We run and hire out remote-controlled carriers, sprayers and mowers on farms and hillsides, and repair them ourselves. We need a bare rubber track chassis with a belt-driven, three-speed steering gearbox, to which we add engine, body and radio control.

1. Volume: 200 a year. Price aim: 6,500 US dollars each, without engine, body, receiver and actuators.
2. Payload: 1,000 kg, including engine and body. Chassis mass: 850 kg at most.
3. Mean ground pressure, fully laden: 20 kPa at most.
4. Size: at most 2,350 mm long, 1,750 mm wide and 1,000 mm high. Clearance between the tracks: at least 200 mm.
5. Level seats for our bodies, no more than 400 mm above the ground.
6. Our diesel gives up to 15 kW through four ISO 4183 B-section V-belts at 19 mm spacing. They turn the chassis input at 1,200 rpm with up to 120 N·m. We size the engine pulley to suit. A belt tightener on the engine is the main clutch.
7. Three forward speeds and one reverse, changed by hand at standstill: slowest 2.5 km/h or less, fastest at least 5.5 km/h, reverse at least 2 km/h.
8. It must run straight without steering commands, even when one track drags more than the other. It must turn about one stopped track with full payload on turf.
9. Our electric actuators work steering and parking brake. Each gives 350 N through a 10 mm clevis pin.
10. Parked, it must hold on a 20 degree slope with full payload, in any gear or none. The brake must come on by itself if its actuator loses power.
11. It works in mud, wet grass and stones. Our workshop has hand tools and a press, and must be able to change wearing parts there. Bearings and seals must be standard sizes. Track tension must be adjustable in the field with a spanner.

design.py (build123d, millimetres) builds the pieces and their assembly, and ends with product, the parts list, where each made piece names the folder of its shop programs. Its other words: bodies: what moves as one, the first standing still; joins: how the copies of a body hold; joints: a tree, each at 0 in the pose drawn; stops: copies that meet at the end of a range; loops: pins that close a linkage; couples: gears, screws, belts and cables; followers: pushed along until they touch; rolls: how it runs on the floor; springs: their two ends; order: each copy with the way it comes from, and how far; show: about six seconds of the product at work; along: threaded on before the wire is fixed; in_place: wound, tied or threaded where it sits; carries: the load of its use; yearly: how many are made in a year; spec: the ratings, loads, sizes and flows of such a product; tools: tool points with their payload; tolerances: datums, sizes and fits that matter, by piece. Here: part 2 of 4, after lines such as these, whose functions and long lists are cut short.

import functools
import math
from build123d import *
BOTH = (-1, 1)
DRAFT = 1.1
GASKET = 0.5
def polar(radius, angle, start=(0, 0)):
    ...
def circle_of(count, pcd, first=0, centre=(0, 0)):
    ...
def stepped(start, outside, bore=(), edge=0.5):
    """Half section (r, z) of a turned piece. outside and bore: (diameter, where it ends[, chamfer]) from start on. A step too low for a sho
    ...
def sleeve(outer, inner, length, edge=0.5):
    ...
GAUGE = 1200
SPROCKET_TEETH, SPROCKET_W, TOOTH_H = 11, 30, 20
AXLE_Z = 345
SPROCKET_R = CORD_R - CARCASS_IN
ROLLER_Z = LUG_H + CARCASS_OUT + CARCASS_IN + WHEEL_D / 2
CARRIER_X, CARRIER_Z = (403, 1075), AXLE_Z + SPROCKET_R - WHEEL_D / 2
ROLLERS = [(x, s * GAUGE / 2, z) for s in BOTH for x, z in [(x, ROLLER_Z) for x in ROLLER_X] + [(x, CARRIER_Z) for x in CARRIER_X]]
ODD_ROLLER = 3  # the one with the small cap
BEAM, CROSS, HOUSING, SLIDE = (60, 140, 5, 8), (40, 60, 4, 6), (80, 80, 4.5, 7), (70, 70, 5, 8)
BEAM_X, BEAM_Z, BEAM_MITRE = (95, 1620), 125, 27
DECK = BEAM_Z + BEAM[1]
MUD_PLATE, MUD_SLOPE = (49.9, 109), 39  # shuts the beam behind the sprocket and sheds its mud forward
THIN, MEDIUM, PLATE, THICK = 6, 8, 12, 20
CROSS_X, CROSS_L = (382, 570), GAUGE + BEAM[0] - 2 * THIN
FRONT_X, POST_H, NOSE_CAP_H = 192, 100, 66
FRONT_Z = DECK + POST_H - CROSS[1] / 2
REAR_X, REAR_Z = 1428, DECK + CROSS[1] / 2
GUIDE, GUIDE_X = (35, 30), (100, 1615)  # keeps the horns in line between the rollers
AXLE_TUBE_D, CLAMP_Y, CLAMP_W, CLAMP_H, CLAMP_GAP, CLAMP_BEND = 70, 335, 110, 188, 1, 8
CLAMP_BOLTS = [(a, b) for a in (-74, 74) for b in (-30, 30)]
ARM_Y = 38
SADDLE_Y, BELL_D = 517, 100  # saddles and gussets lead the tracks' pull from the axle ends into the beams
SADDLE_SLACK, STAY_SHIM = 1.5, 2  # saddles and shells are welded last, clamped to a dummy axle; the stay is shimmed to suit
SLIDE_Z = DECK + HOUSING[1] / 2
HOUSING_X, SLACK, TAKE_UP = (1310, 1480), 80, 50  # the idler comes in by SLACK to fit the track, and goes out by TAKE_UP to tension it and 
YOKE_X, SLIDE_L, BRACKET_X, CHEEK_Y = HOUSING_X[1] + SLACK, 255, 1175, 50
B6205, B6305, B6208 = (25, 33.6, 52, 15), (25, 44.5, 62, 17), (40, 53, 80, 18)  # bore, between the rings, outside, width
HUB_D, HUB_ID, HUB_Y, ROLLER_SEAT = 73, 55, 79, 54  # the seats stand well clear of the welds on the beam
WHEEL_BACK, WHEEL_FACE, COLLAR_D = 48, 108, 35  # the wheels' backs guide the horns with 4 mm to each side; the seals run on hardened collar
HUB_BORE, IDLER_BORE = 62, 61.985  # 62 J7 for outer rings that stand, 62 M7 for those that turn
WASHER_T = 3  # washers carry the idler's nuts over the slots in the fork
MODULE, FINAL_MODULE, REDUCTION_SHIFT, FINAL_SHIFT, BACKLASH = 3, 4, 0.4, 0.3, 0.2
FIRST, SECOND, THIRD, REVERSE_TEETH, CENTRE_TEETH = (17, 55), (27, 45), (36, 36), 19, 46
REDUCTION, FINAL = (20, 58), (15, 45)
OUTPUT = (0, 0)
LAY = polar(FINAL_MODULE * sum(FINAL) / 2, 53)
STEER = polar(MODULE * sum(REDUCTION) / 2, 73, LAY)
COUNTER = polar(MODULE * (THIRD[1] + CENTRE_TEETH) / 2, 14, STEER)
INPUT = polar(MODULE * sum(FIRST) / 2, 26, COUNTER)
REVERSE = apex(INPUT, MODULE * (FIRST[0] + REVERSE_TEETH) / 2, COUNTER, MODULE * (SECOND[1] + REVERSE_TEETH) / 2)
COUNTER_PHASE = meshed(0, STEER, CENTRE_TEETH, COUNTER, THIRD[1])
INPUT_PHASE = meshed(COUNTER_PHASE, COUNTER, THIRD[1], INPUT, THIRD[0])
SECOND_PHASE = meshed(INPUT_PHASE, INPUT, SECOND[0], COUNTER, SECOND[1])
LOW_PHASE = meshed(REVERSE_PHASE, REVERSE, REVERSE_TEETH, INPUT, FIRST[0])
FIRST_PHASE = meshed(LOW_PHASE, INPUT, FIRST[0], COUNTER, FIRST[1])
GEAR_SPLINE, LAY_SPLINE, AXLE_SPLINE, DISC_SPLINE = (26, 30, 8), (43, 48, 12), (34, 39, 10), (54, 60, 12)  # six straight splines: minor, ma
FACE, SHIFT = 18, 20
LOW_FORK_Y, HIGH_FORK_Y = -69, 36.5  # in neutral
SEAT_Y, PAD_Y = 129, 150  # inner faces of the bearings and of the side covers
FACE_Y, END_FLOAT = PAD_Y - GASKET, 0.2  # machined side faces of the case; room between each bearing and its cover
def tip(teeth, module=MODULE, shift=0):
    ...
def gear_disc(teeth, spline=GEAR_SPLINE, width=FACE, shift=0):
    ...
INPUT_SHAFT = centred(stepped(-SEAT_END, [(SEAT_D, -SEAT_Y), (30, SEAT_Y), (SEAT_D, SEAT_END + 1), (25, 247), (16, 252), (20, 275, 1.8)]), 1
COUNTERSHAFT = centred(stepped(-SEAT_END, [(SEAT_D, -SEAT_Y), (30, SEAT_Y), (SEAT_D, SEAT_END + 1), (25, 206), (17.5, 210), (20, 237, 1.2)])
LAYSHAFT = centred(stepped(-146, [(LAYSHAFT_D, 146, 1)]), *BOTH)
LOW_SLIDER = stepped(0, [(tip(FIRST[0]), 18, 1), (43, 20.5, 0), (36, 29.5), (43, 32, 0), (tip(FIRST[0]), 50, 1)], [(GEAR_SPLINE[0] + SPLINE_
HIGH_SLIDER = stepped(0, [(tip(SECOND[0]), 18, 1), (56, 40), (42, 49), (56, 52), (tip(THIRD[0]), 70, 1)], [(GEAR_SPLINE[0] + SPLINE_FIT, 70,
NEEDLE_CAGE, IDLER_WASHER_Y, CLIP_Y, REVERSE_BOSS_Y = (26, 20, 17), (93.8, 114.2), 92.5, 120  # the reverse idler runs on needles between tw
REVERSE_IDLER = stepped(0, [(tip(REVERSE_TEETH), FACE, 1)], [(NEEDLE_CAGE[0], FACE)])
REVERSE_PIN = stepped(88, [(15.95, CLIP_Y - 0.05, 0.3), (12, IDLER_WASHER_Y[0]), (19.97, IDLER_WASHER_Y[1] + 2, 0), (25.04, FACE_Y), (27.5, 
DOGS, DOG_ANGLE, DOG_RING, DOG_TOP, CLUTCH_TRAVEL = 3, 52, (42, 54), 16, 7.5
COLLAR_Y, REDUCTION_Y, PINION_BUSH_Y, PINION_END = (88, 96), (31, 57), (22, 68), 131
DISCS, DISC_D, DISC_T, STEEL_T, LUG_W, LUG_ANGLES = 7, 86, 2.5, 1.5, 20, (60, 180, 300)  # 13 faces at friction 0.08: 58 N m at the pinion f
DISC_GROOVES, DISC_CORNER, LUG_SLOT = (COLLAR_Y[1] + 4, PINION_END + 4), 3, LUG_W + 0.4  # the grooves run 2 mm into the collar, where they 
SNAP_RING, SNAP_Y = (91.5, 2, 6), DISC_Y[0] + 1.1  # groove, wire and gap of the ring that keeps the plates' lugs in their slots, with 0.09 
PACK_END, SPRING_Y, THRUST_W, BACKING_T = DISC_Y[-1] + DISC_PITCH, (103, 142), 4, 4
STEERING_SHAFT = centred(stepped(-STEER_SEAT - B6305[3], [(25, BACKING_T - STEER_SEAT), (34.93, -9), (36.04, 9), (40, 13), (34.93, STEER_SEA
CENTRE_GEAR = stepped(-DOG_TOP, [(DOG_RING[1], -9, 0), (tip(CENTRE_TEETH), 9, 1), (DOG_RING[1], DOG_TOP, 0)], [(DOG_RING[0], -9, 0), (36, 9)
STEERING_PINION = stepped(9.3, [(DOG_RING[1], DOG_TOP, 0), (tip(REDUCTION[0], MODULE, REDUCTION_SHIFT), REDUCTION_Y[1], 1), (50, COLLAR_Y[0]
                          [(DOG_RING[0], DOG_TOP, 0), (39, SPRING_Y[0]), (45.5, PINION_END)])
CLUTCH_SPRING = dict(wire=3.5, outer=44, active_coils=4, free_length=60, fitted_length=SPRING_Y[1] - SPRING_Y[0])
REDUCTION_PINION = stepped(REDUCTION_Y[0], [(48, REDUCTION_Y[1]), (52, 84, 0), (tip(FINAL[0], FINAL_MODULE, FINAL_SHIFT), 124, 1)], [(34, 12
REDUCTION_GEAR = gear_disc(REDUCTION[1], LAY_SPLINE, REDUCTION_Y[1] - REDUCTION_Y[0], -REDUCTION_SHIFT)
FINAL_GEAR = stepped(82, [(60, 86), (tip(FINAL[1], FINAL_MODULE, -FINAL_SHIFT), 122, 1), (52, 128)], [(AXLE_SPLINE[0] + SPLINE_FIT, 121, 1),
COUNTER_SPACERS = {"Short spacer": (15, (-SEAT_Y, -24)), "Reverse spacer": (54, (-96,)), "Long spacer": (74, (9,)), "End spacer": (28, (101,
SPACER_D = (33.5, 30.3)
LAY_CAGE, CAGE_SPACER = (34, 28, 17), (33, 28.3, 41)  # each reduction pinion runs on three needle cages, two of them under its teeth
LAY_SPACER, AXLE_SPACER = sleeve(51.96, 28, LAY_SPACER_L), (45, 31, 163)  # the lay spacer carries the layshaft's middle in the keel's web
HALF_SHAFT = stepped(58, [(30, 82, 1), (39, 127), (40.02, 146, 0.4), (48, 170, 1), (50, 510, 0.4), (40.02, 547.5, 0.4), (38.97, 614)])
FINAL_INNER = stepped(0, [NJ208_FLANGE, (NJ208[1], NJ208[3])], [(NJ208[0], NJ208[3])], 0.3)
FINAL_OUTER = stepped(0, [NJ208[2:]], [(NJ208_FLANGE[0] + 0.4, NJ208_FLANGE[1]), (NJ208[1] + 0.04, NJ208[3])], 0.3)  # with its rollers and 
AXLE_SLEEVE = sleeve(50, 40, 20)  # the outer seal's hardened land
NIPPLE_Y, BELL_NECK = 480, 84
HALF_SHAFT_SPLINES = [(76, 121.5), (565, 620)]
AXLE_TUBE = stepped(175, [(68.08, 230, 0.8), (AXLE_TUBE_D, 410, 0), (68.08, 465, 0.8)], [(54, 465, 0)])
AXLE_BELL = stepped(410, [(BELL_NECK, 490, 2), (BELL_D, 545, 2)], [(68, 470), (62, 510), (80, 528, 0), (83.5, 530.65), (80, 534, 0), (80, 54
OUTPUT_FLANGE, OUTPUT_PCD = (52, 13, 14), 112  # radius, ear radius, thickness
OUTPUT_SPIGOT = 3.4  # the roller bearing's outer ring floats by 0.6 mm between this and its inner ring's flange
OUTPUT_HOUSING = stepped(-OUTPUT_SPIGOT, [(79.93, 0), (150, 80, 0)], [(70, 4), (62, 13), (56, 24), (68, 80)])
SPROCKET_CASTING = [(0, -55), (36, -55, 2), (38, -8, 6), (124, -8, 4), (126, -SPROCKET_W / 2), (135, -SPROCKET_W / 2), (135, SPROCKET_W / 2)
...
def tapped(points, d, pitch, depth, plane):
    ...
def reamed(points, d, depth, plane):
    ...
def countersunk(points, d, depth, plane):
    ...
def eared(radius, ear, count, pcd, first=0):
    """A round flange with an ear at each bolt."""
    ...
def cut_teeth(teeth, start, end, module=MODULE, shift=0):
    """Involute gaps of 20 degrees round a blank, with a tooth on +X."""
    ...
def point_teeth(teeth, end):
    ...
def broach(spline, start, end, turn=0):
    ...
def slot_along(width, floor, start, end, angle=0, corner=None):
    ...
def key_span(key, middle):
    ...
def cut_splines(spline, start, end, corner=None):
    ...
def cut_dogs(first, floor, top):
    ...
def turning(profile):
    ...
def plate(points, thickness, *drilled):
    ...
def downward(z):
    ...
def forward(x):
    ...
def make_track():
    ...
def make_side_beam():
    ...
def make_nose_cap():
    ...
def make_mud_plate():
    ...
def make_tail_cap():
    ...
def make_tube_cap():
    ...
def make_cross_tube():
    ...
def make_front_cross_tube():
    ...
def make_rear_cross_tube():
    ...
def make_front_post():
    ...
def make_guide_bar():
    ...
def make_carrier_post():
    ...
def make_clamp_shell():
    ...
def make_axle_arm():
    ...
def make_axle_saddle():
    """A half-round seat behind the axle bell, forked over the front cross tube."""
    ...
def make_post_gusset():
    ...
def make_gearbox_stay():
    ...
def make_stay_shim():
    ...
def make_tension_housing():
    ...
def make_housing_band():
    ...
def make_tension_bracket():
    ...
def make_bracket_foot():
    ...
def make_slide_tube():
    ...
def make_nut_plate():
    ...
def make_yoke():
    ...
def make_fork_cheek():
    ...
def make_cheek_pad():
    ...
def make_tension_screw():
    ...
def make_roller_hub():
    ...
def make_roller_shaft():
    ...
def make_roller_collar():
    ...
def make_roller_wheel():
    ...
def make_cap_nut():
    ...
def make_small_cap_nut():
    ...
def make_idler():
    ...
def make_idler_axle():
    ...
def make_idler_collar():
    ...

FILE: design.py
def sprocket_casting():
    rim = []
    for k in range(SPROCKET_TEETH):
        a, foot, crest = k * 360 / SPROCKET_TEETH, math.degrees(math.asin(21.5 / SPROCKET_R)), 3.4
        rim += [(*polar(SPROCKET_R, a - foot), -SPROCKET_R), (*polar(SPROCKET_R + TOOTH_H, a - crest), 4), (*polar(SPROCKET_R + TOOTH_H, a + crest), 4), polar(SPROCKET_R, a + foot)]
    count, circle, d = SPROCKET_WINDOWS
    with BuildPart() as casting:
        for half in (Plane.XY, downward(0)):
            drafted(rim, SPROCKET_W / 2, half, draft=2)
        holes([(0, 0)], 260, 40, Plane.XY.offset(20))
        turned(SPROCKET_CASTING)
        for half in (Plane.XY, downward(0)):
            bosses(circle_of(count, circle), d, 10, half, -5, Mode.SUBTRACT)
    return casting.part


def make_sprocket():
    with BuildPart() as sprocket:
        add(sprocket_casting())
        turned(SPROCKET_TURNED, Mode.INTERSECT)
        broach(AXLE_SPLINE, *SPROCKET_HUB)
        holes(PULLER_HOLES, 8, 20, Plane.XY.offset(10))
    return sprocket.part


def make_end_washer():
    return turning(sleeve(72, 17, MEDIUM, 0))


def make_half_shaft():
    with BuildPart() as shaft:
        turned(HALF_SHAFT)
        for start, end in HALF_SHAFT_SPLINES:
            cut_splines(AXLE_SPLINE, start, end)
        tapped([(0, 0)], 16, 2, 30, Plane.XY.offset(614))
    return shaft.part


def make_axle_tube():
    return turning(AXLE_TUBE)


def make_axle_bell():
    with BuildPart() as bell:
        turned(AXLE_BELL)
        holes([(0, NIPPLE_Y)], 6, 14, Plane.YZ.offset(BELL_NECK / 2))
    return bell.part


def make_axle_sleeve():
    return turning(AXLE_SLEEVE)


# ---------------------------------------------------------------- gear case and its covers
@functools.cache
def case_outside():
    """The case as cast, before its room is cored out; parted on its middle plane."""
    side = Plane.XZ.offset
    with BuildPart() as case:
        drafted(CASE_BOX, CASE_Y, side(0), 10)
        drafted(KEEL, KEEL_Y - 2, side(0), 8)
        drafted(LOBE, LOBE_Y - KEEL_Y, side(KEEL_Y), 7)
        drafted([(-40, -40, 20), (70, -40, 20), (100, 0, 20), (100, 120, 10), (-22, 120, 40)], KEEL_Y + 2, side(0))
        drafted(TOP_FLANGE, PAD_Y - 2, side(0))
        drafted(panel(-PAN_L / 2 - 1, PAN_L / 2 + 1, PAN_Z - 4, PAN_Z + 18, 3), PAN_W, side(PAN_Y - PAN_W / 2))
        x, y = TOOLING_HOLES[1][1]
        drafted(panel(x - 12, x + 12, PAN_Z - 3.5, PAN_Z + 14, 3), 26, side(y - 12))
        for x in LID_BOLT_X[1:3]:
            drafted(panel(x - 11, x + 11, 292, 316, 9), PAD_Y - 3, side(0), 4)
        drafted(panel(FRONT_PAD_X - 5, 30, 194, 299, 4), 127, side(0))
        drafted(panel(386, REAR_PAD_X + 4, 234, 298, 3), 54, side(0))
        for at, first in SMALL_COVERS:
            drafted(Pos(*at) * eared(COVER_FLANGE[0] + 1, COVER_FLANGE[1] + 1, 3, COVER_PCD, first), 29, side(PAD_Y - 26))
        drafted(Pos(*STEER) * eared(LOCK_FLANGE[0] + 3, LOCK_FLANGE[1] + 1, 5, LOCK_PCD, 36), 29, side(PAD_Y - 26))
        drafted(eared(OUTPUT_FLANGE[0] + 1, OUTPUT_FLANGE[1] + 1, 4, OUTPUT_PCD, 45), 29, side(PAD_Y - 26))
        bosses([REVERSE], 44, 29, side(PAD_Y - 26))
        for z in LOBE_RIBS:
            pad([(-92 + z / 4, -KEEL_Y - 1), (-25, -KEEL_Y - 1), (-25, -22), (-42, -22)], 7, Plane.XY.offset(z))
        mirror(about=Plane.XZ)
        bosses([(0, DRAIN_PLUG[1])], 36, 23, forward(DRAIN_PLUG[0] + 20))
        bosses([(0, 0)], 32, 29, Plane((LEVEL_PLUG[0], PAD_Y - 26, LEVEL_PLUG[1]), z_dir=(0, 1, 0)))
    return case.part


@functools.cache
def case_room():
    side = Plane.XZ.offset
    with BuildPart() as room:
        drafted(LOBE_ROOM, LOBE_Y - KEEL_Y - 2 * WALL, side(KEEL_Y + WALL), 3)
        bosses([OUTPUT], 134, 12, side(ROOM_Y), -10, Mode.SUBTRACT)
        bosses([LAY], 112, 12, side(ROOM_Y), -10, Mode.SUBTRACT)
        drafted(CASE_ROOM, ROOM_Y, side(0), 4)
        drafted(KEEL_ROOM, KEEL_Y - 2 - WALL, side(0), 3)
        drafted(KEEL_RECESS, KEEL_Y, side(0), 3)
        bosses([STEER], tip(CENTRE_TEETH) + 14, FACE - 2, side(0), DRAFT)
        bosses([OUTPUT], 62, KEEL_Y + 12, side(0), DRAFT)
        drafted(KEEL_WEB, WALL / 2, side(0), draft=-3, mode=Mode.SUBTRACT)
        bosses([LAY], WEB_BOSS, WEB_BOSS_Y, side(0), -3, Mode.SUBTRACT)
        bosses([LAY], WEB_BORE - 6, WEB_BOSS_Y + 1, side(0), DRAFT)
        for at, d in CASE_BORES:
            bosses([at], d - 6, 60, side(ROOM_Y - 5), DRAFT)
        drafted(panel(SPINDLE_Y - WINDOW[0] / 2, SPINDLE_Y + WINDOW[0] / 2, WINDOW_Z - WINDOW[1] / 2, WINDOW_Z + WINDOW[1] / 2, WINDOW[2]), 30, forward(FRONT_PAD_X + 20))
        mirror(about=Plane.XZ)
        fillet(room.edges().filter_by(lambda e: math.isclose(abs(e.center().Y), WALL / 2, abs_tol=0.01) and not e.is_interior), 4)  # the web's roots
        bosses([REVERSE], 42, 12, side(REVERSE_BOSS_Y), -10, Mode.SUBTRACT)
    return room.part


def make_gear_case():
    with BuildPart() as case:
        add(case_outside())
        add(case_room(), mode=Mode.SUBTRACT)
        pad(panel(-200, 500, -FACE_Y, FACE_Y), CASE_TOP - PAN_Z, Plane.XY.offset(PAN_Z), Mode.INTERSECT)
        pad(panel(-140, 140, 193, 302), 10, forward(FRONT_PAD_X), Mode.SUBTRACT)
        pad(panel(-70, 70, 225, 302), 10, Plane.YZ.offset(REAR_PAD_X), Mode.SUBTRACT)
        holes([(0, DRAIN_PLUG[1])], 40, 10, forward(DRAIN_PLUG[0] - 10))
        holes([(0, DRAIN_PLUG[1])], 16, 30, forward(DRAIN_PLUG[0]))
        for s in BOTH:
            face = Plane((0, s * FACE_Y, 0), x_dir=(1, 0, 0), z_dir=(0, s, 0))
            seen = lambda points: [(x, -s * z) for x, z in points]
            for at, d in CASE_BORES:
                holes(seen([at]), d, 23, face)
                countersunk(seen([at]), d + 2, 2, face)
            at, d = (REVERSE, 25) if s < 0 else (LEVEL_PLUG, 16)
            holes(seen([at]), d, FACE_Y - REVERSE_BOSS_Y + 1, face)
            holes(seen(COVER_BOLTS), 8, 23, face)
            holes(seen(OUTPUT_BOLTS), 10, 23, face)
            tapped([(x, y + s * PAN_Y) for x, y in PAN_BOLTS], 8, 1.25, 12, downward(PAN_Z))
        holes([LAY], WEB_BORE, 2 * WEB_BOSS_Y, Plane.XZ.offset(WEB_BOSS_Y))
        tapped(LID_BOLTS, 8, 1.25, 13, Plane.XY.offset(CASE_TOP))
        reamed(LID_DOWELS, 6, DOWEL_DEPTH, Plane.XY.offset(CASE_TOP))
        holes(FRONT_DOWELS, 6, DOWEL_DEPTH, forward(FRONT_PAD_X))
        for places, face in zip(TOOLING_HOLES, (Plane.XY.offset(CASE_TOP), downward(PAN_Z))):
            add([face * Pos(*p) * turning(TOOLING_HOLE) for p in places], mode=Mode.SUBTRACT)
        holes(FRONT_BOLTS, 8, 20, forward(FRONT_PAD_X))
        holes(STAY_BOLTS, 12, 18, Plane.YZ.offset(REAR_PAD_X))
    return case.part


def pan_room():
    return Solid.make_loft([Pos(0, 0, z) * outline(panel(-x, x, -y, y, 5)).outer_wire() for z, x, y in ((-3, 98, 29), (20, 78, 28.2), (43.5, 44, 27.4))], ruled=True)


def pan_casting():
    """z runs down from the joint face."""
    with BuildPart() as pan:
        drafted(panel(-PAN_L / 2, PAN_L / 2, -PAN_W / 2, PAN_W / 2, 9), PAN_H + 4, Plane.XY.offset(-3), 3)
        add(Solid.make_loft([Pos(0, 0, z) * outline(panel(-x, x, -y, y, 8)).outer_wire() for z, x, y in ((PAN_H - 6, 99, 36.8), (24, 88, 36.2), (PAN_DEPTH + 1, 50, 35))], ruled=True))
        add(pan_room(), mode=Mode.SUBTRACT)
    return pan.part


def make_pan():
    with BuildPart() as pan:
        add(pan_casting())
        split(bisect_by=Plane.XY)
        holes(PAN_BOLTS, 9, 40, Plane.XY.offset(40))
        holes(PAN_BOLTS, 18, 10, Plane.XY.offset(PAN_H + 9))
        holes([(0, 0)], 25, 10, Plane.XY.offset(PAN_DEPTH + 10))
        holes([(0, 0)], 16, 16, Plane.XY.offset(PAN_DEPTH))
    return pan.part


def cover_casting(profile, flange, count, pcd, first=0):
    with BuildPart() as cover:
        turned(profile)
        drafted(eared(*flange[:2], count, pcd, first), flange[2] + 4.2, Plane.XY.offset(-2.5), draft=2)
    return cover.part


def small_cover_casting(spigot):
    return cover_casting([(0, -spigot - 2.5), (28, -spigot - 2.5), (29, -2.5), *COVER_DOME], COVER_FLANGE, 3, COVER_PCD)


def lock_cover_casting():
    end, r = -LOCK_SPIGOT - 2.5, LOCK_BORE / 2 + 2
    return cover_casting([(0, end), (r, end), (r + 1.5, -2.5), (43.5, 0), (43, 18, 3), (37.5, 18, 1.5), (37, 32, 5), (0, 32)], LOCK_FLANGE, 5, LOCK_PCD, 36)


def output_housing_casting():
    end = -OUTPUT_SPIGOT - 2.5
    return cover_casting([(0, end), (42, end), (42.5, -2.5), (46, 0), (45, 30, 1.8), (41.5, 30, 1.5), (40, 82.5), (0, 82.5)], OUTPUT_FLANGE, 4, OUTPUT_PCD, 45)


def cover(casting, profile, bolts, thickness, hole=9, seat=23):
    with BuildPart() as piece:
        add(casting)
        turned(profile, Mode.INTERSECT)
        holes(bolts, hole, thickness, Plane.XY.offset(thickness))
        holes(bolts, seat, 30, Plane.XY.offset(thickness + 30))
    return piece.part


def make_bearing_cover():
    return cover(small_cover_casting(6), BEARING_COVER, circle_of(3, COVER_PCD), COVER_FLANGE[2])


def make_input_cover():
    return cover(small_cover_casting(6), INPUT_COVER, circle_of(3, COVER_PCD), COVER_FLANGE[2], seat=18)


def make_layshaft_cover():
    return cover(small_cover_casting(25.7), LAYSHAFT_COVER, circle_of(3, COVER_PCD), COVER_FLANGE[2])


def make_lock_cover():
    with BuildPart() as piece:
        add(cover(lock_cover_casting(), LOCK_COVER, circle_of(5, LOCK_PCD, 36), LOCK_FLANGE[2]))
        with BuildSketch(Plane.XY.offset(PACK_END - PAD_Y)):
            with PolarLocations(DISC_D / 2, len(LUG_ANGLES), LUG_ANGLES[0]):
                Rectangle(20, LUG_SLOT)
        extrude(amount=-LOCK_SPIGOT, mode=Mode.SUBTRACT)
    return piece.part


def make_output_housing():
    return cover(output_housing_casting(), OUTPUT_HOUSING, OUTPUT_BOLTS, OUTPUT_FLANGE[2], 11, 25)


def steering_cover_room():
    with BuildPart() as room:
        drafted(panel(-10, 10, 216, 272, 8), 38, Plane.XY.offset(-3), 4, 2)
    return room.part


SPINDLES = [(s * SPINDLE_Y, SPINDLE_Z) for s in BOTH]


def steering_cover_casting():
    """z runs forward from the joint face, y up from the sprocket axis."""
    face = Plane.XY.offset(8)
    with BuildPart() as casting:
        drafted(panel(-126, 126, 197, 296, 14), 12, Plane.XY.offset(-3), 3)
        drafted([(-100, 226, 8), (100, 226, 8), (100, 290, 26), (-100, 290, 26)], 10, face, 4)
        drafted([(-91, 240, 6), (91, 240, 6), (91, 275, 12), (-91, 275, 12)], 9, face.offset(2), draft=-5, mode=Mode.SUBTRACT)
        drafted(panel(-17, 17, 208, 280, 15), 40, face, 12, 2)
        bosses(FRONT_BOLTS, 21, FRONT_BOSS_H - 6, face)
        for places, d in ((SPINDLES, 46), (LEVER_STOPS, 24)):
            bosses(places, d, SPINDLE_BOSS_H - 6, face)
            y, z = places[1]
            drafted(panel(-y, y, z - 4, z + 4, 3.5), 16, face, 2, 3)
        add(steering_cover_room(), mode=Mode.SUBTRACT)
    return casting.part


def make_steering_cover():
    top = Plane.XY.offset(SPINDLE_BOSS_H)
    with BuildPart() as piece:
        add(steering_cover_casting())
        split(bisect_by=Plane.XY)
        holes(FRONT_BOLTS, 9, 30, Plane.XY.offset(30))
        holes(FRONT_BOLTS, 22, 10, Plane.XY.offset(FRONT_BOSS_H + 10))
        holes(SPINDLES, 110, 5, top.offset(5))
        holes(SPINDLES, SLEEVE_D, SPINDLE_BOSS_H, top)
        tapped(LEVER_STOPS, 10, 1.5, 15, top)
        holes(FRONT_DOWELS, 6.1, 6.2, Plane.XY.offset(6.2))
    return piece.part


def hatch(margin=0):
    (x, y), u, v = HATCH, HATCH_SIZE[0] / 2 + margin, HATCH_SIZE[1] / 2 + margin
    return panel(x - u, x + u, y - v, y + v, 8)


def lid_block(wall=0):
    (x, y), u, v = BLOCK, BLOCK_SIZE[0] / 2 - wall, BLOCK_SIZE[1] / 2 - wall
    return panel(x - u, x + u, y - v, y + v, 7)


def plinth(wall=0):
    """Its hollow runs on into the hood's."""
    return panel(PLINTH_X[0] + wall, PLINTH_X[1] + wall, wall - PLINTH_Y, PLINTH_Y - wall, PLINTH_R - wall)


@functools.cache
def lid_outside():
    level = Plane.XY.offset
    top, x = LID_Z + LID_T, TOWER_X[0]
    with BuildPart() as lid:
        drafted(panel(*LID_X, -PAD_Y + 1, PAD_Y - 1, 12), LID_T + 3, level(LID_Z - 3), 3)
        drafted(panel(36, 172, -124, 124, 12), 11, level(top - 1), 4, 8)
        drafted(hatch(3), HATCH_Z - top - 7, level(top + 9), draft=8)
        drafted(lid_block(), BLOCK_SIZE[2], level(top + 9), 3, 3)
        bosses([FILLER[:2]], FILLER_D, FILLER[2] - top - 7, level(top + 9))
        drafted(plinth(), 9, level(top - 1), 3, 5)
        drafted(panel(*HOOD_X, -HOOD_Y, HOOD_Y, 18), HOOD_TOP - top + 1, level(top - 1), 10)
        drafted(panel(x - 32, x + 36, -54, 54, 8), 62, level(top - 1), 4, 2)
        drafted(panel(x - 28, x + 30, -48, 48, 8), 9, level(394), 2.5, 2)
        drafted(panel(TOWER_PLUG[0] - 12, TOWER_PLUG[0] + 12, TOWER_PLUG[1] - 3, -48, 3), TOWER_PLUG[2] + 13 - top, level(top - 1))
        add(Solid.make_loft([Pos(x, 0, z) * outline(panel(-a, a, -b, b, 7)).outer_wire() for z, a, b in ((395, 26, 44), (TOWER_TOP + 2, 22, 33))], ruled=True))
        bosses([(TOWER_X[1], 0)], 68, 9, level(HOOD_TOP - 3))
        bosses([INTERLOCK], 28, 9, level(HOOD_TOP - 3))
        bosses(DETENTS, 22, DETENT_TOP + 5 - HOOD_TOP, level(HOOD_TOP - 3))
    return lid.part


@functools.cache
def lid_room():
    floor, top, x = Plane.XY.offset(LID_Z - 3), LID_Z + LID_T, TOWER_X[0]
    with BuildPart() as room:
        drafted(panel(HOOD_X[0] + 7, HOOD_X[1] - WALL, 7 - HOOD_Y, HOOD_Y - 7, 8), HOOD_TOP - WALL - LID_Z + 3, floor, 3)
        drafted(panel(x - 24, x + 27, -45, 45, 5), 64, floor, 3, 2)
        drafted(panel(x, HOOD_X[0] + 20, -42, 42, 5), 45.5, floor, 2)
        add(Solid.make_loft([Pos(x, 0, z) * outline(panel(-a, a, -b, b, 5)).outer_wire() for z, a, b in ((385, 18, 36), (428, 15, 22))], ruled=True))
        drafted(panel(46, 162, -114, 114, 8), 14, floor, 3, 8)
        drafted(plinth(LID_T), 11, floor, 3, 5)
        drafted(lid_block(WALL), BLOCK_SIZE[2], Plane.XY.offset(top), 3, 3)
        drafted(Pos(*FILLER[:2]) * Face(Wire.make_circle(FILLER_D / 2 - WALL)), FILLER[2] - FILLER_THREAD - top, Plane.XY.offset(top), 1, 2)
        bosses(DETENTS, 18, 5, Plane.XY.offset(RAIL_Z + THICK / 2 + 1), -10, Mode.SUBTRACT)
    return room.part


def make_lid():
    level, x = Plane.XY.offset, TOWER_X[0]
    with BuildPart() as lid:
        add(lid_outside())
        add(lid_room(), mode=Mode.SUBTRACT)
        pad(panel(0, 440, -160, 160), TOWER_TOP - LID_Z, level(LID_Z), Mode.INTERSECT)
        holes(LID_BOLTS, 9, 20, level(LID_Z + 15))
        holes(LID_BOLTS, 17, 10, level(LID_Z + LID_T + 9))
        for places, seat, z, d, depth in (([FILLER[:2]], 42, FILLER[2], 20, FILLER_THREAD), ([(TOWER_X[1], 0)], 69, 382, 54, 14), ([INTERLOCK], 29, 382, 16, 14), (DETENTS, 23, DETENT_TOP, 10, 13)):
            holes(places, seat, 3, level(z + 3))
            holes(places, d, depth, level(z))
        holes(LID_DOWELS, 6.1, 6.2, level(LID_Z + 6.2))
        pad(hatch(4), 5, level(HATCH_Z), Mode.SUBTRACT)
        holes([HATCH], HATCH_D, 14, level(HATCH_Z))
        holes(HATCH_BOLTS, 6, 14, level(HATCH_Z))
        plug_x, plug_y, plug_z = TOWER_PLUG
        pad(panel(plug_x - 14, plug_x + 14, plug_y - 5, plug_y), 26, level(plug_z - 12), Mode.SUBTRACT)
        holes([(plug_x, plug_z)], 10, 15, Plane.XZ.offset(-plug_y))
        holes(DETENTS, 8.5, 32, level(DETENT_TOP))
        holes([(x, 0)], 32.4, 24, level(TOWER_TOP))
        tapped([(x, y) for _, y in FRONT_CAP_BOLTS], 6, 1, 12, level(TOWER_TOP))
        holes([(0, PIVOT_Z)], 8, 56, Plane.YZ.offset(x + 28))
        holes([(rail, RAIL_Z) for rail in RAIL_X], 12, 240, Plane.XZ.offset(120))
    return lid.part


def make_lid_gasket():
    with BuildPart() as gasket:
        add(plate(panel(LID_X[0] + 2, LID_X[1] - 2, 2 - PAD_Y, PAD_Y - 2, 10), GASKET, (LID_BOLTS, 9), (LID_DOWELS, 6.5)))
        pad(panel(33, 387, -ROOM_Y, ROOM_Y, 6), GASKET, mode=Mode.SUBTRACT)
    return gasket.part


def make_inspection_plate():
    return plate(hatch(), HATCH_SIZE[2], (HATCH_BOLTS, 6.6))

def make_inspection_gasket():
    return plate(hatch(), GASKET, (HATCH_BOLTS, 6.6), ([HATCH], HATCH_D))


def make_pan_gasket():
    with BuildPart() as gasket:
        add(plate(panel(-PAN_L / 2, PAN_L / 2, -PAN_W / 2, PAN_W / 2, 9), GASKET, (PAN_BOLTS, 9)))
        pad(panel(-99, 99, -29, 29, 5), GASKET, mode=Mode.SUBTRACT)
    return gasket.part


def make_front_gasket():
    with BuildPart() as gasket:
        add(plate(panel(-126, 126, 197, 296, 14), GASKET, (FRONT_BOLTS, 9), (FRONT_DOWELS, 6.5)))
        pad(panel(-99, 99, WINDOW_Z - WINDOW[1] / 2, WINDOW_Z + WINDOW[1] / 2, 6), GASKET, mode=Mode.SUBTRACT)
    return gasket.part


def flange_gasket(flange, spigot, count, pcd, first=0, hole=9):
    with BuildPart() as gasket:
        extrude(eared(flange[0] - 0.5, flange[1] - 0.5, count, pcd, first), GASKET)
        holes([(0, 0)], spigot + 0.5, GASKET, Plane.XY.offset(GASKET))
        holes(circle_of(count, pcd, first), hole, GASKET, Plane.XY.offset(GASKET))
    return gasket.part


def make_cover_gasket():
    return flange_gasket(COVER_FLANGE, 52, 3, COVER_PCD)


def make_lock_gasket():
    return flange_gasket(LOCK_FLANGE, LOCK_BORE, 5, LOCK_PCD, 36)


def make_output_gasket():
    return flange_gasket(OUTPUT_FLANGE, 80, 4, OUTPUT_PCD, 45, 11)


def make_rear_tower():
    with BuildPart() as tower:
        turned(REAR_TOWER)
        holes(circle_of(4, REAR_CAP_PCD, 45), 6, 10, Plane.XY.offset(REAR_FLANGE_Z))
    return tower.part


def make_rear_cap():
    with BuildPart() as cap:
        turned(REAR_CAP)
        holes(circle_of(4, REAR_CAP_PCD, 45), 6.6, 6, Plane.XY.offset(6))
        holes([(0, PIVOT_Z - REAR_FLANGE_Z)], 8, 60, Plane.YZ.offset(30))
    return cap.part


def make_front_cap():
    return plate(panel(-21, 21, -34, 34, 16), THIN, ([(0, 0)], 29), (FRONT_CAP_BOLTS, 6.6))


def pulley_casting():
    with BuildPart() as casting:
        turned(PULLEY_CASTING)
        rib = Solid.make_loft([Wire.make_polygon([(r, -4.5, 74), (r, 4.5, 74), (r, 2, z), (r, -2, z)]) for r, z in ((20, 85.5), (88, 81))], ruled=True)
        with PolarLocations(0, 6):
            add(rib)
    return casting.part


def make_pulley():
    with BuildPart() as pulley:
        add(pulley_casting())
        turned(PULLEY_TURNED, Mode.INTERSECT)
        pad(panel(0, KEY_TOP, -KEY[1] / 2, KEY[1] / 2), PULLEY_HUB_L, mode=Mode.SUBTRACT)
    return pulley.part


# ---------------------------------------------------------------- shafts and gears
def make_input_shaft():
    with BuildPart() as shaft:
        turned(INPUT_SHAFT)
        cut_splines(GEAR_SPLINE, -SEAT_Y, SEAT_Y)
        slot_along(KEY[1], KEY_SEAT, *key_span(KEY, KEY_Y))
    return shaft.part


def make_countershaft():
    with BuildPart() as shaft:
        turned(COUNTERSHAFT)
        cut_splines(GEAR_SPLINE, -SEAT_Y, SEAT_Y)
        slot_along(DRUM_KEY[1], KEY_SEAT, *key_span(DRUM_KEY, DRUM_KEY_Y))
    return shaft.part


def make_steering_shaft():
    return turning(STEERING_SHAFT)


def make_layshaft():
    return turning(LAYSHAFT)


def make_reverse_pin():
    return turning(REVERSE_PIN)


# Each gear: its blank, its rings of teeth (count, from, to[, module, shift]), its spline and the angle of that, its dog gaps (first angle, floor, top).
GEARS = {
    "Low slider": (LOW_SLIDER, [(FIRST[0], 0, 18), (FIRST[0], 32, 50)], (GEAR_SPLINE, INPUT_PHASE - LOW_PHASE), []),
    "High slider": (HIGH_SLIDER, [(SECOND[0], 0, 18), (THIRD[0], 52, 70)], (GEAR_SPLINE, 0), []),
    "First gear": (gear_disc(FIRST[1]), [(FIRST[1], 0, FACE)], (GEAR_SPLINE, COUNTER_PHASE - FIRST_PHASE), []),
    "Second gear": (gear_disc(SECOND[1]), [(SECOND[1], 0, FACE)], (GEAR_SPLINE, COUNTER_PHASE - SECOND_PHASE), []),
    "Third gear": (gear_disc(THIRD[1]), [(THIRD[1], 0, FACE)], (GEAR_SPLINE, 0), []),
    "Reverse idler": (REVERSE_IDLER, [(REVERSE_TEETH, 0, FACE)], None, []),
    "Centre gear": (CENTRE_GEAR, [(CENTRE_TEETH, -9, 9)], None, [(60, 9, DOG_TOP), (60, -9, -DOG_TOP)]),
    "Steering pinion": (STEERING_PINION, [(REDUCTION[0], DOG_TOP, REDUCTION_Y[1], MODULE, REDUCTION_SHIFT)], None, [(0, DOG_TOP, 9.3)]),
    "Reduction gear": (REDUCTION_GEAR, [(REDUCTION[1], 0, 26, MODULE, -REDUCTION_SHIFT)], (LAY_SPLINE, 0), []),
    "Reduction pinion": (REDUCTION_PINION, [(FINAL[0], 84, 124, FINAL_MODULE, FINAL_SHIFT)], None, []),
    "Final gear": (FINAL_GEAR, [(FINAL[1], 86, 122, FINAL_MODULE, -FINAL_SHIFT)], (AXLE_SPLINE, 0), []),
}
POINTED = {"Low slider": [(FIRST[0], 0), (FIRST[0], 50)], "High slider": [(SECOND[0], 0), (THIRD[0], 70)], "First gear": [(FIRST[1], FACE)], "Second gear": [(SECOND[1], FACE)],
           "Third gear": [(THIRD[1], 0)], "Reverse idler": [(REVERSE_TEETH, 0)]}  # the ends that enter a mesh: teeth, z
WEB_HOLES = circle_of(4, 100)  # clamp the first gear, which is too large for a vise
OIL_HOLES, OIL_HOLE_D = {"Reverse idler": (tip(REVERSE_TEETH) / 2, FACE / 2), "Steering pinion": (25, 62), "Reduction pinion": (26, 74)}, 3  # radius on -X, z


def gear(name):
    blank, rings, splined, dogs = GEARS[name]
    with BuildPart() as piece:
        turned(blank)
        for ring in rings:
            cut_teeth(*ring)
        if splined:
            broach(splined[0], -1, 130, splined[1])
        for row in dogs:
            cut_dogs(*row)
        for row in POINTED.get(name, []):
            point_teeth(*row)
        if name in OIL_HOLES:
            radius, z = OIL_HOLES[name]
            holes([(0, z)], OIL_HOLE_D, radius, forward(-radius))
    return piece.part


def make_low_slider():
    return gear("Low slider")


def make_high_slider():
    return gear("High slider")


def make_first_gear():
    with BuildPart() as piece:
        add(gear("First gear"))
        holes(WEB_HOLES, 8, FACE, Plane.XY.offset(FACE))
    return piece.part


def make_second_gear():
    return gear("Second gear")


def make_third_gear():
    return gear("Third gear")


def make_reverse_idler():
    return gear("Reverse idler")


def make_centre_gear():
    return gear("Centre gear")


def make_steering_pinion():
    with BuildPart() as pinion:
        add(gear("Steering pinion"))
        cut_splines(DISC_SPLINE, *DISC_GROOVES, DISC_CORNER)
    return pinion.part


def make_steel_plate():
    with BuildPart() as piece:
        with BuildSketch():
            with PolarLocations(DISC_D / 2, len(LUG_ANGLES), LUG_ANGLES[0]):
                Rectangle(20, LUG_W)
            Circle(LOCK_BORE / 2 - 0.5, mode=Mode.INTERSECT)
            Circle(DISC_D / 2)
            Circle(DISC_SPLINE[1] / 2 + 1, mode=Mode.SUBTRACT)
        extrude(amount=STEEL_T)
    return piece.part


def make_reduction_gear():
    return gear("Reduction gear")


def make_final_gear():
    return gear("Final gear")


def make_reduction_pinion():
    with BuildPart() as pinion:
        add(gear("Reduction pinion"))
        cut_splines(LAY_SPLINE, REDUCTION_Y[0] - 8, REDUCTION_Y[1])
    return pinion.part


def counter_spacer(name):
    return sleeve(*SPACER_D, COUNTER_SPACERS[name][0], 0.3)


def make_short_spacer():
    return turning(counter_spacer("Short spacer"))


def make_reverse_spacer():
    return turning(counter_spacer("Reverse spacer"))


def make_long_spacer():
    return turning(counter_spacer("Long spacer"))


def make_end_spacer():
    return turning(counter_spacer("End spacer"))


def make_lay_spacer():
    return turning(LAY_SPACER)


def make_cage_spacer():
    return turning(sleeve(*CAGE_SPACER))


def make_axle_spacer():
    return turning(sleeve(*AXLE_SPACER, 0))


SEAL_SLEEVE = sleeve(32, 25.1, PULLEY_Y - SEAT_Y - B6205[3])
LEVER_HUB = sleeve(HUB_OD, SPINDLE_D, HUB_L)


def make_seal_sleeve():
    return turning(SEAL_SLEEVE)


# ---------------------------------------------------------------- parking brake
def make_brake_plate():
    with BuildPart() as piece:
        add(plate(BRAKE_PLATE, PLATE, ([(0, 0)], COVER_PILOT + 0.2), (BRAKE_SCREWS, 9), (BRAKE_PIVOTS, 12), (BRAKE_STOPS, 10), (COVER_POSTS, 8)))
        countersunk([(u, -v) for u, v in BRAKE_SCREWS], 18, 5, downward(0))
    return piece.part


def make_brake_cover():
    """z runs inward from the outer face. Open below for the spring and the lever."""
    (side, foot, wall_foot, top), (walls, roof) = BRAKE_COVER, COVER_DEPTH
    inside = Plane.XY.offset(COVER_SHEET)
    with BuildPart() as piece:
        pad([(-side, foot), (side, foot), (side, top, 6), (-side, top, 6)], roof)
        u, v = side - COVER_SHEET, top - COVER_SHEET
        pad([(-u, foot - 1), (u, foot - 1), (u, v, 4), (-u, v, 4)], roof, inside, Mode.SUBTRACT)
        pad(panel(-side - 1, side + 1, foot - 1, wall_foot), roof, inside, Mode.SUBTRACT)
        pad(panel(-side - 1, side + 1, foot - 1, top - 7), roof, Plane.XY.offset(walls), Mode.SUBTRACT)
        holes(COVER_POSTS, 9, COVER_SHEET, inside)
    return piece.part


def make_brake_post():
    return turning(sleeve(POST_D, 9, POST_L))


def make_brake_drum():
    with BuildPart() as drum:
        turned(BRAKE_DRUM)
        pad(panel(0, KEY_TOP, -DRUM_KEY[1] / 2, DRUM_KEY[1] / 2), DRUM_HUB[1], mode=Mode.SUBTRACT)
    return drum.part


def make_brake_shoe():
    (inner, outer, end), (u, v), back = SHOE_TAIL, SHOE_PIVOT, 78
    shape = [(inner, end, 3), (outer, end, 3), (outer, -math.sqrt(back**2 - outer**2)), (*polar(back, 48), -back), (u + 13, v + 15, 14), (u - 15, v + 15, 14), (u - 15, 40), (inner, -40)]
    with BuildPart() as shoe:
        add(plate(shape, SHOE_T, ([(0, 0)], DRUM_D + 2 * LINING_T), ([SHOE_PIVOT], PIVOT_D)))
        holes([(TIE_Z, SHOE_T / 2)], TIE_HOLE, outer - inner, Plane.YZ.offset(outer))
    return shoe.part


BRAKE_EYE = polar(BRAKE_ARM, BRAKE_ARM_ANGLE, (0, -BRAKE_KNEE))


def make_brake_lever():
    with BuildPart() as lever:
        with BuildSketch():
            RectangleRounded(*CAM)
            SlotCenterPoint((0, -BRAKE_KNEE / 2), (0, 0), BRAKE_ARM_W)
            SlotCenterPoint(polar(BRAKE_ARM / 2, BRAKE_ARM_ANGLE, (0, -BRAKE_KNEE)), BRAKE_EYE, BRAKE_ARM_W)
            Circle(PIVOT_D / 2, mode=Mode.SUBTRACT)
            with Locations(BRAKE_EYE):
                Circle(12)
                Circle(CLEVIS_D / 2, mode=Mode.SUBTRACT)
        extrude(amount=SHOE_T)
    return lever.part


# ---------------------------------------------------------------- steering and gear controls
def make_lever_hub():
    return cross_drilled(LEVER_HUB, PIN_D, HUB_PIN)


def make_spindle():
    with BuildPart() as spindle:
        turned(SPINDLE)
        holes([(0, z) for z in SPINDLE_PINS], PIN_D, 30, Plane.YZ.offset(15))
    return spindle.part


def make_spindle_sleeve():
    return turning(SPINDLE_SLEEVE)


def make_steering_lever():
    """Loaded on edge; the lug over the hub rests on a stop screw."""
    end, lug = STEERING_LEVER_L + 12, STOP_HEAD / 2
    shape = [(-23, -23, 22), (14, -23, 22), (34, -12, 20), (end, -12, 10), (end, 12, 10), (22, 12, 4), (lug, 21.5, 2), (lug, 44, 4), (-lug, 44, 4), (-23, 10, 22)]
    return plate(shape, MEDIUM, ([(0, 0)], HUB_OD + 0.2), ([(STEERING_LEVER_L, 0)], CLEVIS_D))


def make_steering_crank():
    """Its arm is narrower than the follower, which alone meets the pinion's collar."""
    r = HUB_OD / 2
    shape = [(r, r, 11), (-r, r, 11), (-r, -5, 10), (-10, -12, 6), (-10, -CRANK_R - 11, 9), (10, -CRANK_R - 11, 9), (10, -12, 6), (r, -5, 10)]
    with BuildPart() as crank:
        add(plate(shape, THICK, ([(0, 0)], SPINDLE_D), ([(0, -CRANK_R)], 10)))
        holes([(0, THICK / 2)], PIN_D, HUB_OD, Plane.YZ.offset(r))
    return crank.part


def shift_fork(rail_x, groove):
    """About the input shaft, open downward, with its head on the rail."""
    x, z, r = rail_x - INPUT[0], RAIL_Z - INPUT[1], groove / 2 + 0.3
    shape = [(-r - 10, -8, 3), (-r, -8, 2), (-r, r + 0.5, r - 0.2), (r, r + 0.5, r - 0.2), (r, -8, 2), (r + 10, -8, 3), (r + 10, r + 6, 15), (x + 13, z - 14, 8), (x + 13, z + 12, 4), (x - 13, z + 12, 4), (x - 13, z - 18, 8), (-r - 10, r, 15)]
    return plate(shape, MEDIUM, ([(x, z)], 12.6))


def make_low_fork():
    return shift_fork(RAIL_X[0], 36)


def make_high_fork():
    return shift_fork(RAIL_X[1], 42)


def selector(k, start, end):
    """A block on rail k, in neutral: a gate for the lever's finger on one side, a notch for the interlock on the other, three dimples on top."""
    way, gate, y = BOTH[k], abs(TOWER_X[k] - RAIL_X[k]), INTERLOCK[1]
    shape = [(-12, start), (16, start), (16, -17, 3), (gate + 10, -17, 2), (gate + 10, -7.15), (gate - 9, -7.15), (gate - 9, 7.15), (gate + 10, 7.15), (gate + 10, 17, 2), (16, 17, 2), (16, end), (-12, end),
             (-12, y + 7.5), (NOTCH - 12, y + 1.5), (NOTCH - 12, y - 1.5), (-12, y - 7.5)]
    with BuildPart() as block:
        pad([(way * u, *rest) for u, *rest in shape], THICK)
        holes([(0, THICK / 2)], 12, end - start, Plane.XZ.offset(-start))
        with Locations([(DETENTS[k][0] - RAIL_X[k], DETENTS[k][1] + step * SHIFT, THICK - DIMPLE_DEPTH / 2) for step in (-1, 0, 1)]):
            Cone(0, DIMPLE / 2, DIMPLE_DEPTH, mode=Mode.SUBTRACT)
    return block.part


SELECTOR_Y = [(LOW_FORK_Y + MEDIUM / 2, 22), (-81, HIGH_FORK_Y - MEDIUM / 2)]


def make_low_selector():
    return selector(0, *SELECTOR_Y[0])


def make_high_selector():
    return selector(1, *SELECTOR_Y[1])


def make_rail():
    return turning(RAIL)


def cross_drilled(profile, d, z=0):
    with BuildPart() as piece:
        turned(profile)
        holes([(0, z)], d, 40, Plane.YZ.offset(20))
    return piece.part


def make_gear_lever():
    return cross_drilled(GEAR_LEVER, 8.1)


def make_lever_ball():
    return cross_drilled(LEVER_BALL, 8.1)


def make_interlock_post():
    return cross_drilled(INTERLOCK_POST, 8, RAIL_Z)


def make_plunger():
    return turning(PLUNGER)


def coil(wire, outer, fitted_length, **_):
    return turning(sleeve(outer, outer - 2 * wire, fitted_length, 0))


def make_clutch_spring():
    return coil(**CLUTCH_SPRING)


def make_detent_spring():
    return coil(**DETENT_SPRING)


def make_brake_spring():
    return coil(**BRAKE_SPRING)


# ---------------------------------------------------------------- bought parts
HEXAGONS = {6: (10, 4), 8: (13, 5.3), 10: (16, 6.4), 12: (18, 7.5), 16: (24, 10)}  # ISO 4017: across flats, head height


def hexagon(flats, start, end):
    pad(circle_of(6, flats / math.cos(math.pi / 6)), end - start, Plane.XY.offset(start))
    turned(stepped(start, [(1.16 * flats, end, 0.07 * flats)]), Mode.INTERSECT)


def bolt(d, length):
    with BuildPart() as piece:
        hexagon(HEXAGONS[d][0], 0, HEXAGONS[d][1])
        turned([(0, -length), (d / 2 - 0.6, -length), (d / 2, 0.6 - length), (d / 2, 0), (0, 0)])
    return piece.part


def socket_screw(profile, key, depth):
    with BuildPart() as piece:
        turned(profile)
        pad(circle_of(6, key / math.cos(math.pi / 6)), depth, downward(max(z for _, z in profile)), Mode.SUBTRACT)
    return piece.part


def nut(d, flats, height, insert=0):
    with BuildPart() as piece:
        hexagon(flats, 0, height)
        if insert:
            turned([(0, height), (0.47 * flats, height), (0.4 * flats, height + insert), (0, height + insert)])
        holes([(0, 0)], d, height + insert, downward(0))
    return piece.part


def ring(outer, inner, width):
    return turning(sleeve(outer, inner, width, 0))


def lip_seal(shaft, outer, width):
    r, big = shaft / 2, outer / 2
    return turning([(big, 0), (big, width), (r + 1, width), (r, 2.5), (r, 1.5), (r + 2, 1), (r + 2.5, width - 2), (big - 2, width - 2), (big - 2, 0)])


def clip(outer, inner, thickness, gap):
    with BuildPart() as piece:
        turned(sleeve(outer, inner, thickness, 0))
        pad(panel(0, outer, -gap / 2, gap / 2), thickness, mode=Mode.SUBTRACT)
    return piece.part


def make_dome_nut():
    with BuildPart() as piece:
        hexagon(30, 0, 16)
        turned([(0, 16), (14.25, 16), (14.25, 25.75), (0, 40, -14.25)])
        holes([(0, 0)], 20, 24, downward(0))
    return piece.part


def make_oil_plug():
    with BuildPart() as plug:
        hexagon(17, 3, 9)
        turned(stepped(-12, [(16, 0), (21, 3)]))
    return plug.part


def make_breather():
    with BuildPart() as plug:
        turned(stepped(-12, [(20, 0), (30, 5), (20, 10), (36, 22, 3)]))
        with Locations([(*p, 16) for p in circle_of(4, 34, 20)]):
            Cylinder(7, 10)
    return plug.part


def parallel_key(length, width, height):
    with BuildPart() as key:
        with BuildSketch(Plane.YZ):
            SlotOverall(length, width, rotation=90)
        extrude(amount=height)
    return key.part


def make_snap_ring():
    groove, wire, gap = SNAP_RING
    with BuildPart() as piece:
        Torus((groove + wire) / 2, wire / 2)
        with Locations((groove / 2, 0)):
            Box(4 * wire, gap, 2 * wire, mode=Mode.SUBTRACT)
    return piece.part


def make_friction_disc():
    with BuildPart() as disc:
        turned(stepped(0, [(DISC_D, DISC_T, 0)]))
        broach((DISC_SPLINE[0] + 0.4, DISC_SPLINE[1], DISC_SPLINE[2] - 0.3), 0, DISC_T)
    return disc.part


def make_brake_lining():
    with BuildPart() as lining:
        revolve(Plane.XZ.rotated((0, 0, -LINING_ANGLE / 2)) * outline(panel(DRUM_D / 2, DRUM_D / 2 + LINING_T, -LINING_W / 2, LINING_W / 2)), Axis.Z, LINING_ANGLE)
    return lining.part


def make_grease_nipple():
    with BuildPart() as nipple:
        hexagon(7, 0, 3)
        turned(stepped(-5.5, [(6, 0), (4.5, 6, 0), (6.5, 10, 1.5)]))
    return nipple.part


def round_seal(bore):
    with BuildPart() as piece:
        Torus(bore / 2 + 1, 1)
    return piece.part


def make_ball():
    with BuildPart() as piece:
        Sphere(4)
    return piece.part


# ---------------------------------------------------------------- places
def across(x, y, z, side, out=0, turn=0):
    """A piece's z along side * y, moved out that far; its x at the angle turn, from rearward up."""
    u, v = polar(1, turn)
    return Plane((x, y + side * out, z), x_dir=(u, 0, v), z_dir=(0, side, 0)).location


def on_shaft(at, side, out=0, turn=0):
    return across(at[0], 0, AXLE_Z + at[1], side, out, turn)


def lengthwise(x, y, z, way=1):
    """A piece's z along way * x, its y up."""
    return Plane((x, y, z), x_dir=(0, way, 0), z_dir=(way, 0, 0)).location


def on_brake(at, y, side=1, turn=0):
    return across(COUNTER[0] + at[0], y, AXLE_Z + COUNTER[1] + at[1], side, 0, turn)


def on_tie(u, way=1):
    return lengthwise(COUNTER[0] + u, SHOE_Y, AXLE_Z + COUNTER[1] + TIE_Z, way)


def on_spindle(side, x, drop=0, way=1):
    return lengthwise(x, side * SPINDLE_Y, AXLE_Z + SPINDLE_Z - drop, way)


def in_case(x, y, z, *turn):
    return Location((x, y, AXLE_Z + z), turn or (0, 0, 0))


TRACK_Y = [s * GAUGE / 2 for s in BOTH]
OUTSIDE = [across(x, y, z, y / abs(y), WHEEL_FACE, 17 * k) for k, (x, y, z) in enumerate(ROLLERS)]
GEAR_SEATS = [on_shaft(at, s, SEAT_Y) for at in (INPUT, COUNTER) for s in BOTH]
SHAFT_ENDS = [(INPUT, -1, SMALL_COVERS[2][1]), (COUNTER, 1, SMALL_COVERS[1][1])]  # that leave the case: shaft, side, angle of the cover
SIDE_BOLTS = [(at, s) for s in BOTH for at in COVER_BOLTS if s < 0 or math.dist(at, COUNTER) > COVER_PCD / 2 + 1]
TIE_END = SHOE_TAIL[1] + BRAKE_SPRING["fitted_length"]
FINAL_SEATS, AXLE_SEATS = [[on_shaft(OUTPUT, s, out) for s in BOTH] for out in (128, 510)]
PLUG_SEATS = [in_case(0, s * PAN_Y, PAN_Z - GASKET - PAN_DEPTH, 180, 0, 0) for s in BOTH] + [lengthwise(DRAIN_PLUG[0], 0, AXLE_Z + DRAIN_PLUG[1], -1), on_shaft(LEVEL_PLUG, 1, FACE_Y)]
LEVER_PLACES = [in_case(TOWER_X[0], 0, PIVOT_Z), in_case(TOWER_X[1], 0, PIVOT_Z, SHIFT_ANGLE, 0, 0)]

if __name__ == "__main__":
    track, beam, nose_cap, tail_cap, guide_bar = make_track(), make_side_beam(), make_nose_cap(), make_tail_cap(), make_guide_bar()
    cross_tube, end_cap, front_post, carrier_post = make_cross_tube(), make_tube_cap(), make_front_post(), make_carrier_post()
    shell, arm, housing, band, bracket = make_clamp_shell(), make_axle_arm(), make_tension_housing(), make_housing_band(), make_tension_bracket()
    saddle, gusset, bracket_foot, mud_plate, cheek_pad = make_axle_saddle(), make_post_gusset(), make_bracket_foot(), make_mud_plate(), make_cheek_pad()
    slide, nut_plate, yoke, cheek, tension_screw = make_slide_tube(), make_nut_plate(), make_yoke(), make_fork_cheek(), make_tension_screw()
    hub, roller_shaft, roller_collar, wheel, cap = make_roller_hub(), make_roller_shaft(), make_roller_collar(), make_roller_wheel(), make_cap_nut()
    idler, idler_axle, collar, sprocket, end_washer = make_idler(), make_idler_axle(), make_idler_collar(), make_sprocket(), make_end_washer()
    half_shaft, axle_tube, bell, output_housing, pan, pan_gasket = make_half_shaft(), make_axle_tube(), make_axle_bell(), make_output_housing(), make_pan(), make_pan_gasket()
    bearing_cover, layshaft_cover, lock_cover, short_spacer = make_bearing_cover(), make_layshaft_cover(), make_lock_cover(), make_short_spacer()
    cover_gasket, lock_gasket, output_gasket, output_seal, plug_ring = make_cover_gasket(), make_lock_gasket(), make_output_gasket(), lip_seal(48, 62, 8), ring(19.9, 16.2, PLUG_RING)
    second_gear, steering_pinion, reduction_gear, reduction_pinion, final_gear = make_second_gear(), make_steering_pinion(), make_reduction_gear(), make_reduction_pinion(), make_final_gear()
    lever_hub, spindle, steering_lever, crank, clutch_spring = make_lever_hub(), make_spindle(), make_steering_lever(), make_steering_crank(), make_clutch_spring()
    spindle_sleeve, friction_disc, steel_plate, pinion_bush, thrust_bearing = make_spindle_sleeve(), make_friction_disc(), make_steel_plate(), ring(39.05, 35, 30), ring(52, 35, THRUST_W)
    snap_ring, brake_post, post_bolt = make_snap_ring(), make_brake_post(), bolt(8, 80)
    follower_stud = socket_screw(stepped(-FOLLOWER_STUD, [(10, 0), (17.5, 0.5, 0), (14, FOLLOWER_W + 0.7, 0), (17.5, FOLLOWER_W + 1.2, 0)]), 5, 4)
    follower_ring = turning(stepped(0.6, [(FOLLOWER_D, FOLLOWER_W + 0.6, 0.3)], [(14.06, FOLLOWER_W + 0.6, 0)]))
    input_cover, input_seal, seal_sleeve, axle_sleeve, nipple = make_input_cover(), lip_seal(32, 47, 7), make_seal_sleeve(), make_axle_sleeve(), make_grease_nipple()
    shoe, lining, stop_screw = make_brake_shoe(), make_brake_lining(), socket_screw(stepped(-12, [(10, 0), (STOP_HEAD, 10)]), 8, 5)
    shoulder_screw = socket_screw(stepped(-18, [(12, 0), (PIVOT_D - 0.04, SHOE_T + 2 * SHOE_FLOAT, 0), (24, SHOE_T + 11)]), 8, 6)
    brake_screw = socket_screw([(0, -35), (3.4, -35), (4, -34.4), (4, -4.96), (8.96, 0), (0, 0)], 5, 3)
    heavy_inner, heavy_outer, roller_seal = ring(B6305[1], B6305[0], B6305[3]), ring(B6305[2], B6305[1] + 0.4, B6305[3]), lip_seal(COLLAR_D, HUB_BORE, 7)
    dowel, idler_washer, washer_20 = turning(stepped(0, [(6, 16, 0.6)])), ring(28, 20, 2), ring(37, 21, WASHER_T)
    rail, gear_lever, lever_ball, detent_spring, ball, o_ring, oil_plug = make_rail(), make_gear_lever(), make_lever_ball(), make_detent_spring(), make_ball(), round_seal(16.5), make_oil_plug()
    inner_ring, outer_ring = ring(B6205[1], B6205[0], B6205[3]), ring(B6205[2], B6205[1] + 0.4, B6205[3])
    final_inner, final_outer, lay_cage, cage_spacer = turning(FINAL_INNER), turning(FINAL_OUTER), ring(*LAY_CAGE), make_cage_spacer()
    axle_inner, axle_outer, axle_seal = ring(B6208[1], B6208[0], B6208[3]), ring(B6208[2], B6208[1] + 0.4, B6208[3]), lip_seal(50, 80, 10)
    circlip, spring_washer, cross_pin, pivot_pin = clip(83.5, 72, 2.5, 14), ring(44, 25, BACKING_T), turning(sleeve(PIN_D, 3.6, HUB_OD, 0.3)), turning(stepped(0, [(8, 50, 0.8)]))
    m6, m8, m8_front, m8_pan, m10, m10_plug, m12, m16 = bolt(6, 16), bolt(8, 20), bolt(8, 30), bolt(8, 25), bolt(10, 30), bolt(10, 10), bolt(12, 30), bolt(16, 35)
    nut_12, nut_20, lock_nut, lever_ring = nut(12, 18, 10.8, 3.6), nut(20, 30, 18, 6), nut(20, 30, 18), round_seal(29)

    assembly = Compound(children=[
        *[Location((0, y, BEAM_Z)) * beam for y in TRACK_Y],  # Side beam
        *[Location((0, y, 0)) * track for y in TRACK_Y],  # Track
        *[lengthwise(BEAM_X[0], y, BEAM_Z + NOSE_CAP_H / 2, -1) * nose_cap for y in TRACK_Y],  # Nose cap

        *[Location((BEAM_X[0], y, BEAM_Z + NOSE_CAP_H), (0, 90 - MUD_SLOPE, 0)) * lengthwise(0, 0, MUD_PLATE[1] / 2) * mud_plate for y in TRACK_Y],  # Mud plate
        *[Location((BEAM_X[1], y, BEAM_Z), (0, -BEAM_MITRE, 0)) * lengthwise(0, 0, 78.5) * tail_cap for y in TRACK_Y],  # Tail cap
        *[across(GUIDE_X[0], y, ROLLER_Z - HUB_D / 2, -1, -GUIDE[0] / 2) * guide_bar for y in TRACK_Y],  # Guide bar
        *[across(x, 0, DECK + CROSS[1] / 2, -1, -CROSS_L / 2) * cross_tube for x in CROSS_X],  # Cross tube
        *[across(x, 0, DECK + CROSS[1] / 2, s, CROSS_L / 2) * end_cap for x in CROSS_X for s in BOTH],  # Tube cap
        across(FRONT_X, 0, FRONT_Z, -1, (CROSS[1] - GAUGE) / 2) * make_front_cross_tube(),  # Front cross tube-1
        across(REAR_X, 0, REAR_Z, -1, (HOUSING[0] - GAUGE) / 2) * make_rear_cross_tube(),  # Rear cross tube-1
        *[Location((FRONT_X, y, DECK)) * front_post for y in TRACK_Y],  # Front post
        *[Location((FRONT_X, y, DECK + POST_H)) * end_cap for y in TRACK_Y],  # Tube cap
        *[across(x, y, CARRIER_Z, -1, -THICK / 2) * Rot(0, 180 * k, 0) * Pos(0, 0, -THICK * k) * carrier_post for y in TRACK_Y for k, x in enumerate(CARRIER_X)],  # Carrier post
        *[across(0, s * CLAMP_Y + t * ARM_Y, AXLE_Z, -1, -PLATE / 2) * arm for s in BOTH for t in BOTH],  # Axle arm
        *[across(0, s * SADDLE_Y, AXLE_Z, -1, -THICK / 2) * saddle for s in BOTH],  # Axle saddle
        *[across(0, s * (GAUGE - BEAM[0] - PLATE) / 2, 0, -1, -PLATE / 2) * gusset for s in BOTH],  # Post gusset
        *[in_case(0, s * CLAMP_Y, 0, 0, turn, 0) * shell for turn in (90, -90) for s in BOTH],  # Clamp shell
        *[lengthwise(-CLAMP_GAP / 2 - THIN, s * CLAMP_Y + y, AXLE_Z + z, -1) * m12 for s in BOTH for z, y in CLAMP_BOLTS],  # Clamp bolt
        *[lengthwise(CLAMP_GAP / 2 + THIN, s * CLAMP_Y + y, AXLE_Z + z) * nut_12 for s in BOTH for z, y in CLAMP_BOLTS],  # Clamp nut
        lengthwise(REAR_PAD_X, 0, AXLE_Z) * make_stay_shim(),  # Stay shim-1
        lengthwise(REAR_PAD_X + STAY_SHIM, 0, AXLE_Z) * make_gearbox_stay(),  # Gearbox stay-1
        *[lengthwise(REAR_PAD_X + STAY_SHIM + PLATE, y, AXLE_Z + z) * m12 for y, z in STAY_BOLTS],  # Stay bolt

        *[across(*at, -1) * hub for at in ROLLERS],  # Roller hub
        *[across(x, y, z, y / abs(y)) * roller_shaft for x, y, z in ROLLERS],  # Roller shaft
        *[across(*at, s, ROLLER_SEAT) * heavy_inner for at in ROLLERS for s in BOTH],  # Roller bearing inner
        *[across(*at, s, ROLLER_SEAT) * heavy_outer for at in ROLLERS for s in BOTH],  # Roller bearing outer
        *[across(*at, s, HUB_Y - 7) * roller_seal for at in ROLLERS for s in BOTH],  # Roller seal
        *[across(*at, s, ROLLER_SEAT + B6305[3]) * roller_collar for at in ROLLERS for s in BOTH],  # Roller collar
        *[across(*at, s) * wheel for at in ROLLERS for s in BOTH],  # Roller wheel
        *[place * cap for k, place in enumerate(OUTSIDE) if k != ODD_ROLLER],  # Cap nut
        OUTSIDE[ODD_ROLLER] * make_small_cap_nut(),  # Small cap nut-1
        *[across(x, y, z, -y / abs(y), WHEEL_FACE) * nut_20 for x, y, z in ROLLERS],  # Roller nut

        *[lengthwise(HOUSING_X[0], y, SLIDE_Z) * housing for y in TRACK_Y],  # Tension housing
        *[lengthwise(x, y, SLIDE_Z) * band for y in TRACK_Y for x in (HOUSING_X[0] + 2, HOUSING_X[1] - 2 - PLATE)],  # Housing band
        *[Location((BRACKET_X, y, DECK)) * bracket_foot for y in TRACK_Y],  # Bracket foot
        *[lengthwise(BRACKET_X, y, SLIDE_Z, -1) * bracket for y in TRACK_Y],  # Tension bracket
